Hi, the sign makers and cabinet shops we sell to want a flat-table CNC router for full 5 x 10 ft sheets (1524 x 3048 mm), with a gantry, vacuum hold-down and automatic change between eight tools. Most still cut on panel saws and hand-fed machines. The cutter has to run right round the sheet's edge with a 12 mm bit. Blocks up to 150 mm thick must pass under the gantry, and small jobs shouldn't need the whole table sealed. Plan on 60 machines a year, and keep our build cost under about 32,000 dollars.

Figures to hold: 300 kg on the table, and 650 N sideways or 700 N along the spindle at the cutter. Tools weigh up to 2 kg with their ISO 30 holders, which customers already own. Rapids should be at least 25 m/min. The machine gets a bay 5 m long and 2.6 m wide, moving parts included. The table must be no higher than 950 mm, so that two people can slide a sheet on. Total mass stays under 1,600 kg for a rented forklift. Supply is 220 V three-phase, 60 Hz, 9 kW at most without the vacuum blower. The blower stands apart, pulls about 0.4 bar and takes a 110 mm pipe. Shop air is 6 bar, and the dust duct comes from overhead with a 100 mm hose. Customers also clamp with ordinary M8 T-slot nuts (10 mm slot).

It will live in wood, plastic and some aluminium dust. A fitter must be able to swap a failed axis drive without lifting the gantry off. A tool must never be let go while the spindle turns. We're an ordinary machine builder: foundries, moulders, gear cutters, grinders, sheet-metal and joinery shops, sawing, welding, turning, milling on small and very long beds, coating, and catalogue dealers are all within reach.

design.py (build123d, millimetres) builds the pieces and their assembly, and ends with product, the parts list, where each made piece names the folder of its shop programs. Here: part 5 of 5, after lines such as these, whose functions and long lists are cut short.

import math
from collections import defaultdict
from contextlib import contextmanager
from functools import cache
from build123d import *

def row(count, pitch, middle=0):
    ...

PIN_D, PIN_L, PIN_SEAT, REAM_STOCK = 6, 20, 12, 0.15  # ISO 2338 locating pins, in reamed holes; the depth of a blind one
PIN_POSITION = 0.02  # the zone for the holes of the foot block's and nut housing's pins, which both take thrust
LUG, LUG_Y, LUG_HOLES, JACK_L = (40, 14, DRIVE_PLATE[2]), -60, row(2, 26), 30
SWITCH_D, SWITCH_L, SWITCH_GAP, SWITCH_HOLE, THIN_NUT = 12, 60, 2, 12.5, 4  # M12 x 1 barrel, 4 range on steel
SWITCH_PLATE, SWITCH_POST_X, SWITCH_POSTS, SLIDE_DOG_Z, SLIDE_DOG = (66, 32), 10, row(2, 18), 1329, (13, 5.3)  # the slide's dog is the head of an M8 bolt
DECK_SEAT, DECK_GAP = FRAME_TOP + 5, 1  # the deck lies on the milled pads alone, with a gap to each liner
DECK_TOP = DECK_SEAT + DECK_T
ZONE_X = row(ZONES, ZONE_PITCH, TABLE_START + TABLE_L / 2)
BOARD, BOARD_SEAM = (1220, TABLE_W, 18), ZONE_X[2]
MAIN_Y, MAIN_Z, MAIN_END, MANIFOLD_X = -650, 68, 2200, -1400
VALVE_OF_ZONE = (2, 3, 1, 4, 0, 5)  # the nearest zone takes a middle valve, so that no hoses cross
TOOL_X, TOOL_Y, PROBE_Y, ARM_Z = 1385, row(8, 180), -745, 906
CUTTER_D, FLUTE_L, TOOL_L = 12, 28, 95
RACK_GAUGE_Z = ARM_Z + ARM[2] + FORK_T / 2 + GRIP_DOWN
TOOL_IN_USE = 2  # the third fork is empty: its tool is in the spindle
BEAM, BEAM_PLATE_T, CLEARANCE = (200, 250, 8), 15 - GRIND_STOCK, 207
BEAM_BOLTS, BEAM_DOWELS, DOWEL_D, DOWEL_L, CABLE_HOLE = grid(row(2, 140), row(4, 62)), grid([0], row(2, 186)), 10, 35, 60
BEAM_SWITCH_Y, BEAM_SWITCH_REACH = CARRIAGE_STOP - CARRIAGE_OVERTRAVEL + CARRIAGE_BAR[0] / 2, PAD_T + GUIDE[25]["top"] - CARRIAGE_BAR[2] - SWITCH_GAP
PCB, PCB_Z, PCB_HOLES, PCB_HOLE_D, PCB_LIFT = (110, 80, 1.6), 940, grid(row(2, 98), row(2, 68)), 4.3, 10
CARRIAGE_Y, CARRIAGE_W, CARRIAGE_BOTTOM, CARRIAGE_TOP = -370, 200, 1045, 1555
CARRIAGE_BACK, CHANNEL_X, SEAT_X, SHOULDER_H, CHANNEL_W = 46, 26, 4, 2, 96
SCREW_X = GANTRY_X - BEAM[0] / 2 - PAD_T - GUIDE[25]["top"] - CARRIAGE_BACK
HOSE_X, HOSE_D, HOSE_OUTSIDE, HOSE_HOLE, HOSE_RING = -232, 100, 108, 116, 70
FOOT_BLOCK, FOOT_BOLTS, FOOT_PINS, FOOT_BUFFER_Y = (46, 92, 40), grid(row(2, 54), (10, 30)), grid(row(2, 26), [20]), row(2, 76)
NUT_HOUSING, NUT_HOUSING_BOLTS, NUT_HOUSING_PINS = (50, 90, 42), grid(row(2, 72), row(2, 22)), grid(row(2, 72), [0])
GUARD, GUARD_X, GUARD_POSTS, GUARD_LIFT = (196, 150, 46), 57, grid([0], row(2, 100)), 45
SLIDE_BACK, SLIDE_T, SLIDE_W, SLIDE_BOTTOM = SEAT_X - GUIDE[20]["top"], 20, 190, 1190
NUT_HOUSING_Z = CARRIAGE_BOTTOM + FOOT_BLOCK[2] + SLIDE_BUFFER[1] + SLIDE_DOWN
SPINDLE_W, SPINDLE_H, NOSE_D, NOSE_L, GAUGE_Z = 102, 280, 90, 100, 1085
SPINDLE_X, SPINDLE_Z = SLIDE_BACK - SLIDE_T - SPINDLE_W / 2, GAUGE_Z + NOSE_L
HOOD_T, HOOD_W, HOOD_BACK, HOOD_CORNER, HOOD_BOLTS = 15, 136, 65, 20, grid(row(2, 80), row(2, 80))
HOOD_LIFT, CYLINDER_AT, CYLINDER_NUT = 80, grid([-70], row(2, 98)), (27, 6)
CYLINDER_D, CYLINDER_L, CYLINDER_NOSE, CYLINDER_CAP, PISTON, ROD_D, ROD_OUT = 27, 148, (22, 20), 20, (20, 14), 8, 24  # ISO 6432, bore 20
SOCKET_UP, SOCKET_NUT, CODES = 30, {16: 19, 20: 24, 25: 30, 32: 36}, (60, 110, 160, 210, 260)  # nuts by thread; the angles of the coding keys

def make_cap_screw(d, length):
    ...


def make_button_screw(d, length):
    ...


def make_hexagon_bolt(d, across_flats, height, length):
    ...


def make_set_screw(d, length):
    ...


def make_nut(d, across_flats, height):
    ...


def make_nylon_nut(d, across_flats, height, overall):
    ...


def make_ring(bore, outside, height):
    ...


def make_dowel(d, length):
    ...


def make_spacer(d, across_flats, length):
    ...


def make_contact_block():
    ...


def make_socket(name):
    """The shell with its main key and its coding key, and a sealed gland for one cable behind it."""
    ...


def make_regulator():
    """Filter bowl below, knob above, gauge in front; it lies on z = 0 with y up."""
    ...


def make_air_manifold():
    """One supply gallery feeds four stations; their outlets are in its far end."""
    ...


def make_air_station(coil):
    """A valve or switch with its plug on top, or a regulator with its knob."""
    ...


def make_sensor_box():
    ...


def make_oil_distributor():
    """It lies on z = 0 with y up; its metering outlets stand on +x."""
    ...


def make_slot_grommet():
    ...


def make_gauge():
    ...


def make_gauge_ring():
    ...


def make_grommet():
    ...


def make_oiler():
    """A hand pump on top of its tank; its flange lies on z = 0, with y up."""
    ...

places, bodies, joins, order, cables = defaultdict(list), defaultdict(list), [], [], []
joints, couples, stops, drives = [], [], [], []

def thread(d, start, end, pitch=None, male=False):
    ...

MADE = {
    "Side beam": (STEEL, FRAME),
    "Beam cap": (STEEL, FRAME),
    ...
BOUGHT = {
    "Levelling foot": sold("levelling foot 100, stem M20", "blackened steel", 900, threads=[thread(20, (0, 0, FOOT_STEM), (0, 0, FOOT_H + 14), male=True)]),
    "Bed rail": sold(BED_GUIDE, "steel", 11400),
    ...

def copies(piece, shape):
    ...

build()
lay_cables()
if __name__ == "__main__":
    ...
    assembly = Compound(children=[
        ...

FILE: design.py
        *copies("Bolt M8x16", make_hexagon_bolt(8, *SLIDE_DOG, 16)),  # Bolt M8x16
        *copies("Contact block", make_contact_block()),  # Contact block
        *copies("Power socket 1", make_socket("Power socket 1")),  # Power socket 1
        *copies("Power socket 2", make_socket("Power socket 2")),  # Power socket 2
        *copies("Power socket 3", make_socket("Power socket 3")),  # Power socket 3
        *copies("Power socket 4", make_socket("Power socket 4")),  # Power socket 4
        *copies("Signal socket 1", make_socket("Signal socket 1")),  # Signal socket 1
        *copies("Signal socket 2", make_socket("Signal socket 2")),  # Signal socket 2
        *copies("Signal socket 3", make_socket("Signal socket 3")),  # Signal socket 3
        *copies("Signal socket 4", make_socket("Signal socket 4")),  # Signal socket 4
        *copies("Spindle socket", make_socket("Spindle socket")),  # Spindle socket
        *copies("Trunk socket", make_socket("Trunk socket")),  # Trunk socket
        *copies("Probe socket", make_socket("Probe socket")),  # Probe socket
        *copies("Socket nut M16", make_nut(16, SOCKET_NUT[16], THIN_NUT)),  # Socket nut M16
        *copies("Socket nut M20", make_nut(20, SOCKET_NUT[20], THIN_NUT)),  # Socket nut M20
        *copies("Socket nut M25", make_nut(25, SOCKET_NUT[25], THIN_NUT)),  # Socket nut M25
        *copies("Socket nut M32", make_nut(32, SOCKET_NUT[32], THIN_NUT)),  # Socket nut M32
        *copies("Air regulator", make_regulator()),  # Air regulator
        *copies("Air manifold", make_air_manifold()),  # Air manifold
        *copies("Seal regulator", make_air_station(False)),  # Seal regulator
        *copies("Pressure switch", make_air_station(True)),  # Pressure switch
        *copies("Hood valve", make_air_station(True)),  # Hood valve
        *copies("Release valve", make_air_station(True)),  # Release valve
        *copies("Sensor box", make_sensor_box()),  # Sensor box
        *copies("Oil distributor", make_oil_distributor()),  # Oil distributor
        *copies("Slot grommet", make_slot_grommet()),  # Slot grommet
        *copies("Air gauge", make_gauge()),  # Air gauge
        *copies("Gauge ring", make_gauge_ring()),  # Gauge ring
        *copies("Grommet", make_grommet()),  # Grommet
        *copies("Oiler", make_oiler()),  # Oiler
        *copies("Board spacer", make_spacer(4, 7, PCB_LIFT)),  # Board spacer
        *copies("Guard spacer", make_spacer(5, 8, GUARD_LIFT)),  # Guard spacer
        *copies("Dowel", make_dowel(DOWEL_D, DOWEL_L)),  # Dowel
        *copies("Pin", make_dowel(PIN_D, PIN_L)),  # Pin
        *copies("Set screw", make_set_screw(4, 6)),  # Set screw
        *copies("Jack screw", make_set_screw(6, JACK_L)),  # Jack screw
        *copies("Thin nut M6", make_nut(6, 10, 3)),  # Thin nut M6
        *copies("Nylon nut M4", make_nylon_nut(4, 7, 3.2, 5)),  # Nylon nut M4
        *copies("Nylon nut M5", make_nylon_nut(5, 8, 4.7, 6.2)),  # Nylon nut M5
        *copies("Nut M20", make_nut(20, 30, 18)),  # Nut M20
        *copies("Washer M5", make_ring(5.3, 10, 1)),  # Washer M5
        *copies("Washer M6", make_ring(6.4, 12, 1.6)),  # Washer M6
        *copies("Screw M4x16", make_cap_screw(4, 16)),  # Screw M4x16
        *copies("Screw M4x20", make_cap_screw(4, 20)),  # Screw M4x20
        *copies("Screw M4x25", make_cap_screw(4, 25)),  # Screw M4x25
        *copies("Screw M5x20", make_cap_screw(5, 20)),  # Screw M5x20
        *copies("Screw M5x25", make_cap_screw(5, 25)),  # Screw M5x25
        *copies("Screw M5x35", make_cap_screw(5, 35)),  # Screw M5x35
        *copies("Screw M6x16", make_cap_screw(6, 16)),  # Screw M6x16
        *copies("Screw M6x20", make_cap_screw(6, 20)),  # Screw M6x20
        *copies("Screw M6x25", make_cap_screw(6, 25)),  # Screw M6x25
        *copies("Screw M6x30", make_cap_screw(6, 30)),  # Screw M6x30
        *copies("Screw M6x50", make_cap_screw(6, 50)),  # Screw M6x50
        *copies("Screw M8x25", make_cap_screw(8, 25)),  # Screw M8x25
        *copies("Screw M8x30", make_cap_screw(8, 30)),  # Screw M8x30
        *copies("Screw M8x110", make_cap_screw(8, 110)),  # Screw M8x110
        *copies("Screw M10x35", make_cap_screw(10, 35)),  # Screw M10x35
        *copies("Screw M12x35", make_cap_screw(12, 35)),  # Screw M12x35
        *copies("Button screw M4x8", make_button_screw(4, 8)),  # Button screw M4x8
        *copies("Button screw M4x12", make_button_screw(4, 12)),  # Button screw M4x12
        *copies("Button screw M5x8", make_button_screw(5, 8)),  # Button screw M5x8
        *copies("Button screw M5x10", make_button_screw(5, 10)),  # Button screw M5x10
        *copies("Button screw M5x12", make_button_screw(5, 12)),  # Button screw M5x12
        *copies("Button screw M5x16", make_button_screw(5, 16)),  # Button screw M5x16
    ])
    made = {name: {"folder": name.lower().replace(" ", "_"), "material": material, "finish": finish} for name, (material, finish) in MADE.items()}
    made["Jack lug"]["threads"] = [thread(6, (0, -LUG[1] / 2, LUG[2] / 2), (0, LUG[1] / 2, LUG[2] / 2))]
    made["Hood plate"]["threads"] = [thread(CYLINDER_NOSE[0], (x, y, 0), (x, y, HOOD_T), 1.5) for x, y in CYLINDER_AT]
    made["Beam"]["threads"] = [thread(SWITCH_D, (-BEAM[0] / 2, y, 0), (BEAM[2] - BEAM[0] / 2, y, 0), 1) for y in row(2, 2 * BEAM_SWITCH_Y)]
    nut_z, deep = NUT_HOUSING[2] / 2, PIN_SEAT / 2

    pin_holes = {
        "Carriage plate": [(CHANNEL_X + deep, y, z) for y, z in FOOT_PINS],
        "Foot block": [(CHANNEL_X - deep, y, z) for y, z in FOOT_PINS],
        "Nut housing": [(SLIDE_BACK + deep, y, nut_z + z) for y, z in NUT_HOUSING_PINS],
        "Slide plate": [(-deep, y, NUT_HOUSING_Z + nut_z + z - SLIDE_BOTTOM) for y, z in NUT_HOUSING_PINS],
    }
    norms = {"Screw M": "ISO4762", "Button screw M": "ISO7380"}
    screws = {name: {"bought": f"{norm} {name.split()[-1]}"} for name in places for kind, norm in norms.items() if name.startswith(kind)}
    cut = DECK_TOP + BOARD[2] + 1 - (GAUGE_Z - TOOL_L)  # the slide's place with the cutter just over the board
    tip, first = [SCREW_X + SPINDLE_X, CARRIAGE_Y, GAUGE_Z - TOOL_L], f"valve {VALVE_OF_ZONE[0] + 1}"
    fork = Vector(TOOL_X, TOOL_Y[TOOL_IN_USE], RACK_GAUGE_Z) - Vector(*tip[:2], GAUGE_Z)  # the three axes' places with the tool in its fork
    product = {
        "name": "New CNC WR510 gantry router, 5 x 10 ft",
        "yearly": 60,
        "pieces": {**made, **BOUGHT, **screws},
        "bodies": bodies,
        "joins": joins,
        "tolerances": {name: {"features": [{"at": hole, "size": "H7", "position": PIN_POSITION} for hole in holes]} for name, holes in pin_holes.items()},
        "joints": sorted(joints, key=lambda j: ("base", "gantry", "carriage", "slide").index(j["on"])),
        "stops": stops,
        "couples": couples,
        "drives": drives,
        "tools": [{"on": "Spindle shaft-1", "at": tip, "payload_kg": 2}],
        # Supply, from the cabinet to the sockets on the far side, each of its own size or code:
        #   220 V three-phase 60 Hz behind a 40 A breaker, through the safety relay's contactor to four servo drives (10 A fuses; 5 A out, 15 A peak)
        #   and the inverter (32 A fuses; 22 A out; set to draw 4.5 kW at most)
        #   24 V DC 2 A from the cabinet's supply, by the trunk cable to the junction board and its 2 A fuse; dry air at 6 bar by the regulator
        # Far, near, cross and Z servo: a drive each, by power sockets 1 to 4 (4 x 1 mm2, screened) and signal sockets 1 to 4 (encoder, 5 V 0.2 A)
        # Z brake, 24 V 0.5 A: the Z drive's brake output, by two more cores in the Z power cable; it closes when the drive is cut
        # Spindle: the inverter, by the spindle socket (4 x 4 mm2, screened)
        # Trunk socket to the board: both stop buttons in series on two channels to the safety relay, which brakes the axes and then cuts the drives;
        #   two gantry switches and two carriage switches to controller inputs;
        #   by the sensor box's lead, both Z switches, the hood's reed switch and the pressure switch to inputs, and an output to the hood valve (0.13 A);
        #   by the spindle's signal cable, its fan (0.4 A), clamp sensors and thermal switch, and its speed sensor to the cabinet's standstill monitor
        # Release valve, 0.13 A, on a lead of its own: switched on its plus side by the board's relay, whose contact is fed only by the standstill
        #   monitor. A turning spindle, a core that chafes to earth or one wrong output leaves the tool clamped
        # Probe: a controller input, by the probe socket
        # Earth: a fixed 10 mm2 lead from the cabinet to the boss on the frame; 6 mm2 from studs beside it to the socket tray and to the gantry,
        #   and on to the slide and the hood; each motor by its own cable
        "cables": cables,
        "order": order,
        "carries": [{"on": ["Spoilboard-1", "Spoilboard-2"], "newtons": 3000}],
        "show": [
            {"move": {"gantry": -400, "carriage": -150, "spindle": 1080}, "seconds": 0.8},
            {"move": {"slide": cut, "spindle": 2160}, "seconds": 0.8},
            {"move": {"carriage": 650, "spindle": 3960}, "seconds": 1.6, "steady": True},
            {"move": {"gantry": -800, "spindle": 5040}, "seconds": 0.8, "steady": True},
            {"move": {"gantry": -400, "carriage": 300, "spindle": 6120}, "seconds": 0.8, "steady": True},
            {"move": {"slide": 0, "hood": HOOD_LIFT, "spindle": 6480}, "seconds": 0.8},
            {"move": {"gantry": fork.X - 55, "carriage": fork.Y}, "seconds": 1.5},
            {"move": {"slide": fork.Z}, "seconds": 1},
            {"move": {"gantry": fork.X}, "seconds": 0.4},
        ],
        "spec": {
            "grams": 1422000,
            "volts": 220,
            "watts": 8900,  # spindle, held to 4.5 kW by its inverter, servos and controls; the 7.5 kW blower stands apart
            "loads": [{"on": "Tool-8", "newtons": newtons, "way": way, "at": tip} for newtons, way in ((650, [1, 0, 0]), (700, [0, 0, 1]))],
            "flows": [
                {"of": "air", "bar": 0.4, "in": [ZONE_X[0], 0, DECK_SEAT - 20], "out": [MAIN_END - 100, MAIN_Y, MAIN_Z], "open": {first: 0},
                    "shut": {first: 90}, "bore": 40},
                {"of": "air", "bar": 0.03, "in": [tip[0] - 60, CARRIAGE_Y, tip[2] + 30], "out": [SCREW_X + HOSE_X, CARRIAGE_Y, SPINDLE_Z + 30], "bore": 60},
            ],
        },
    }
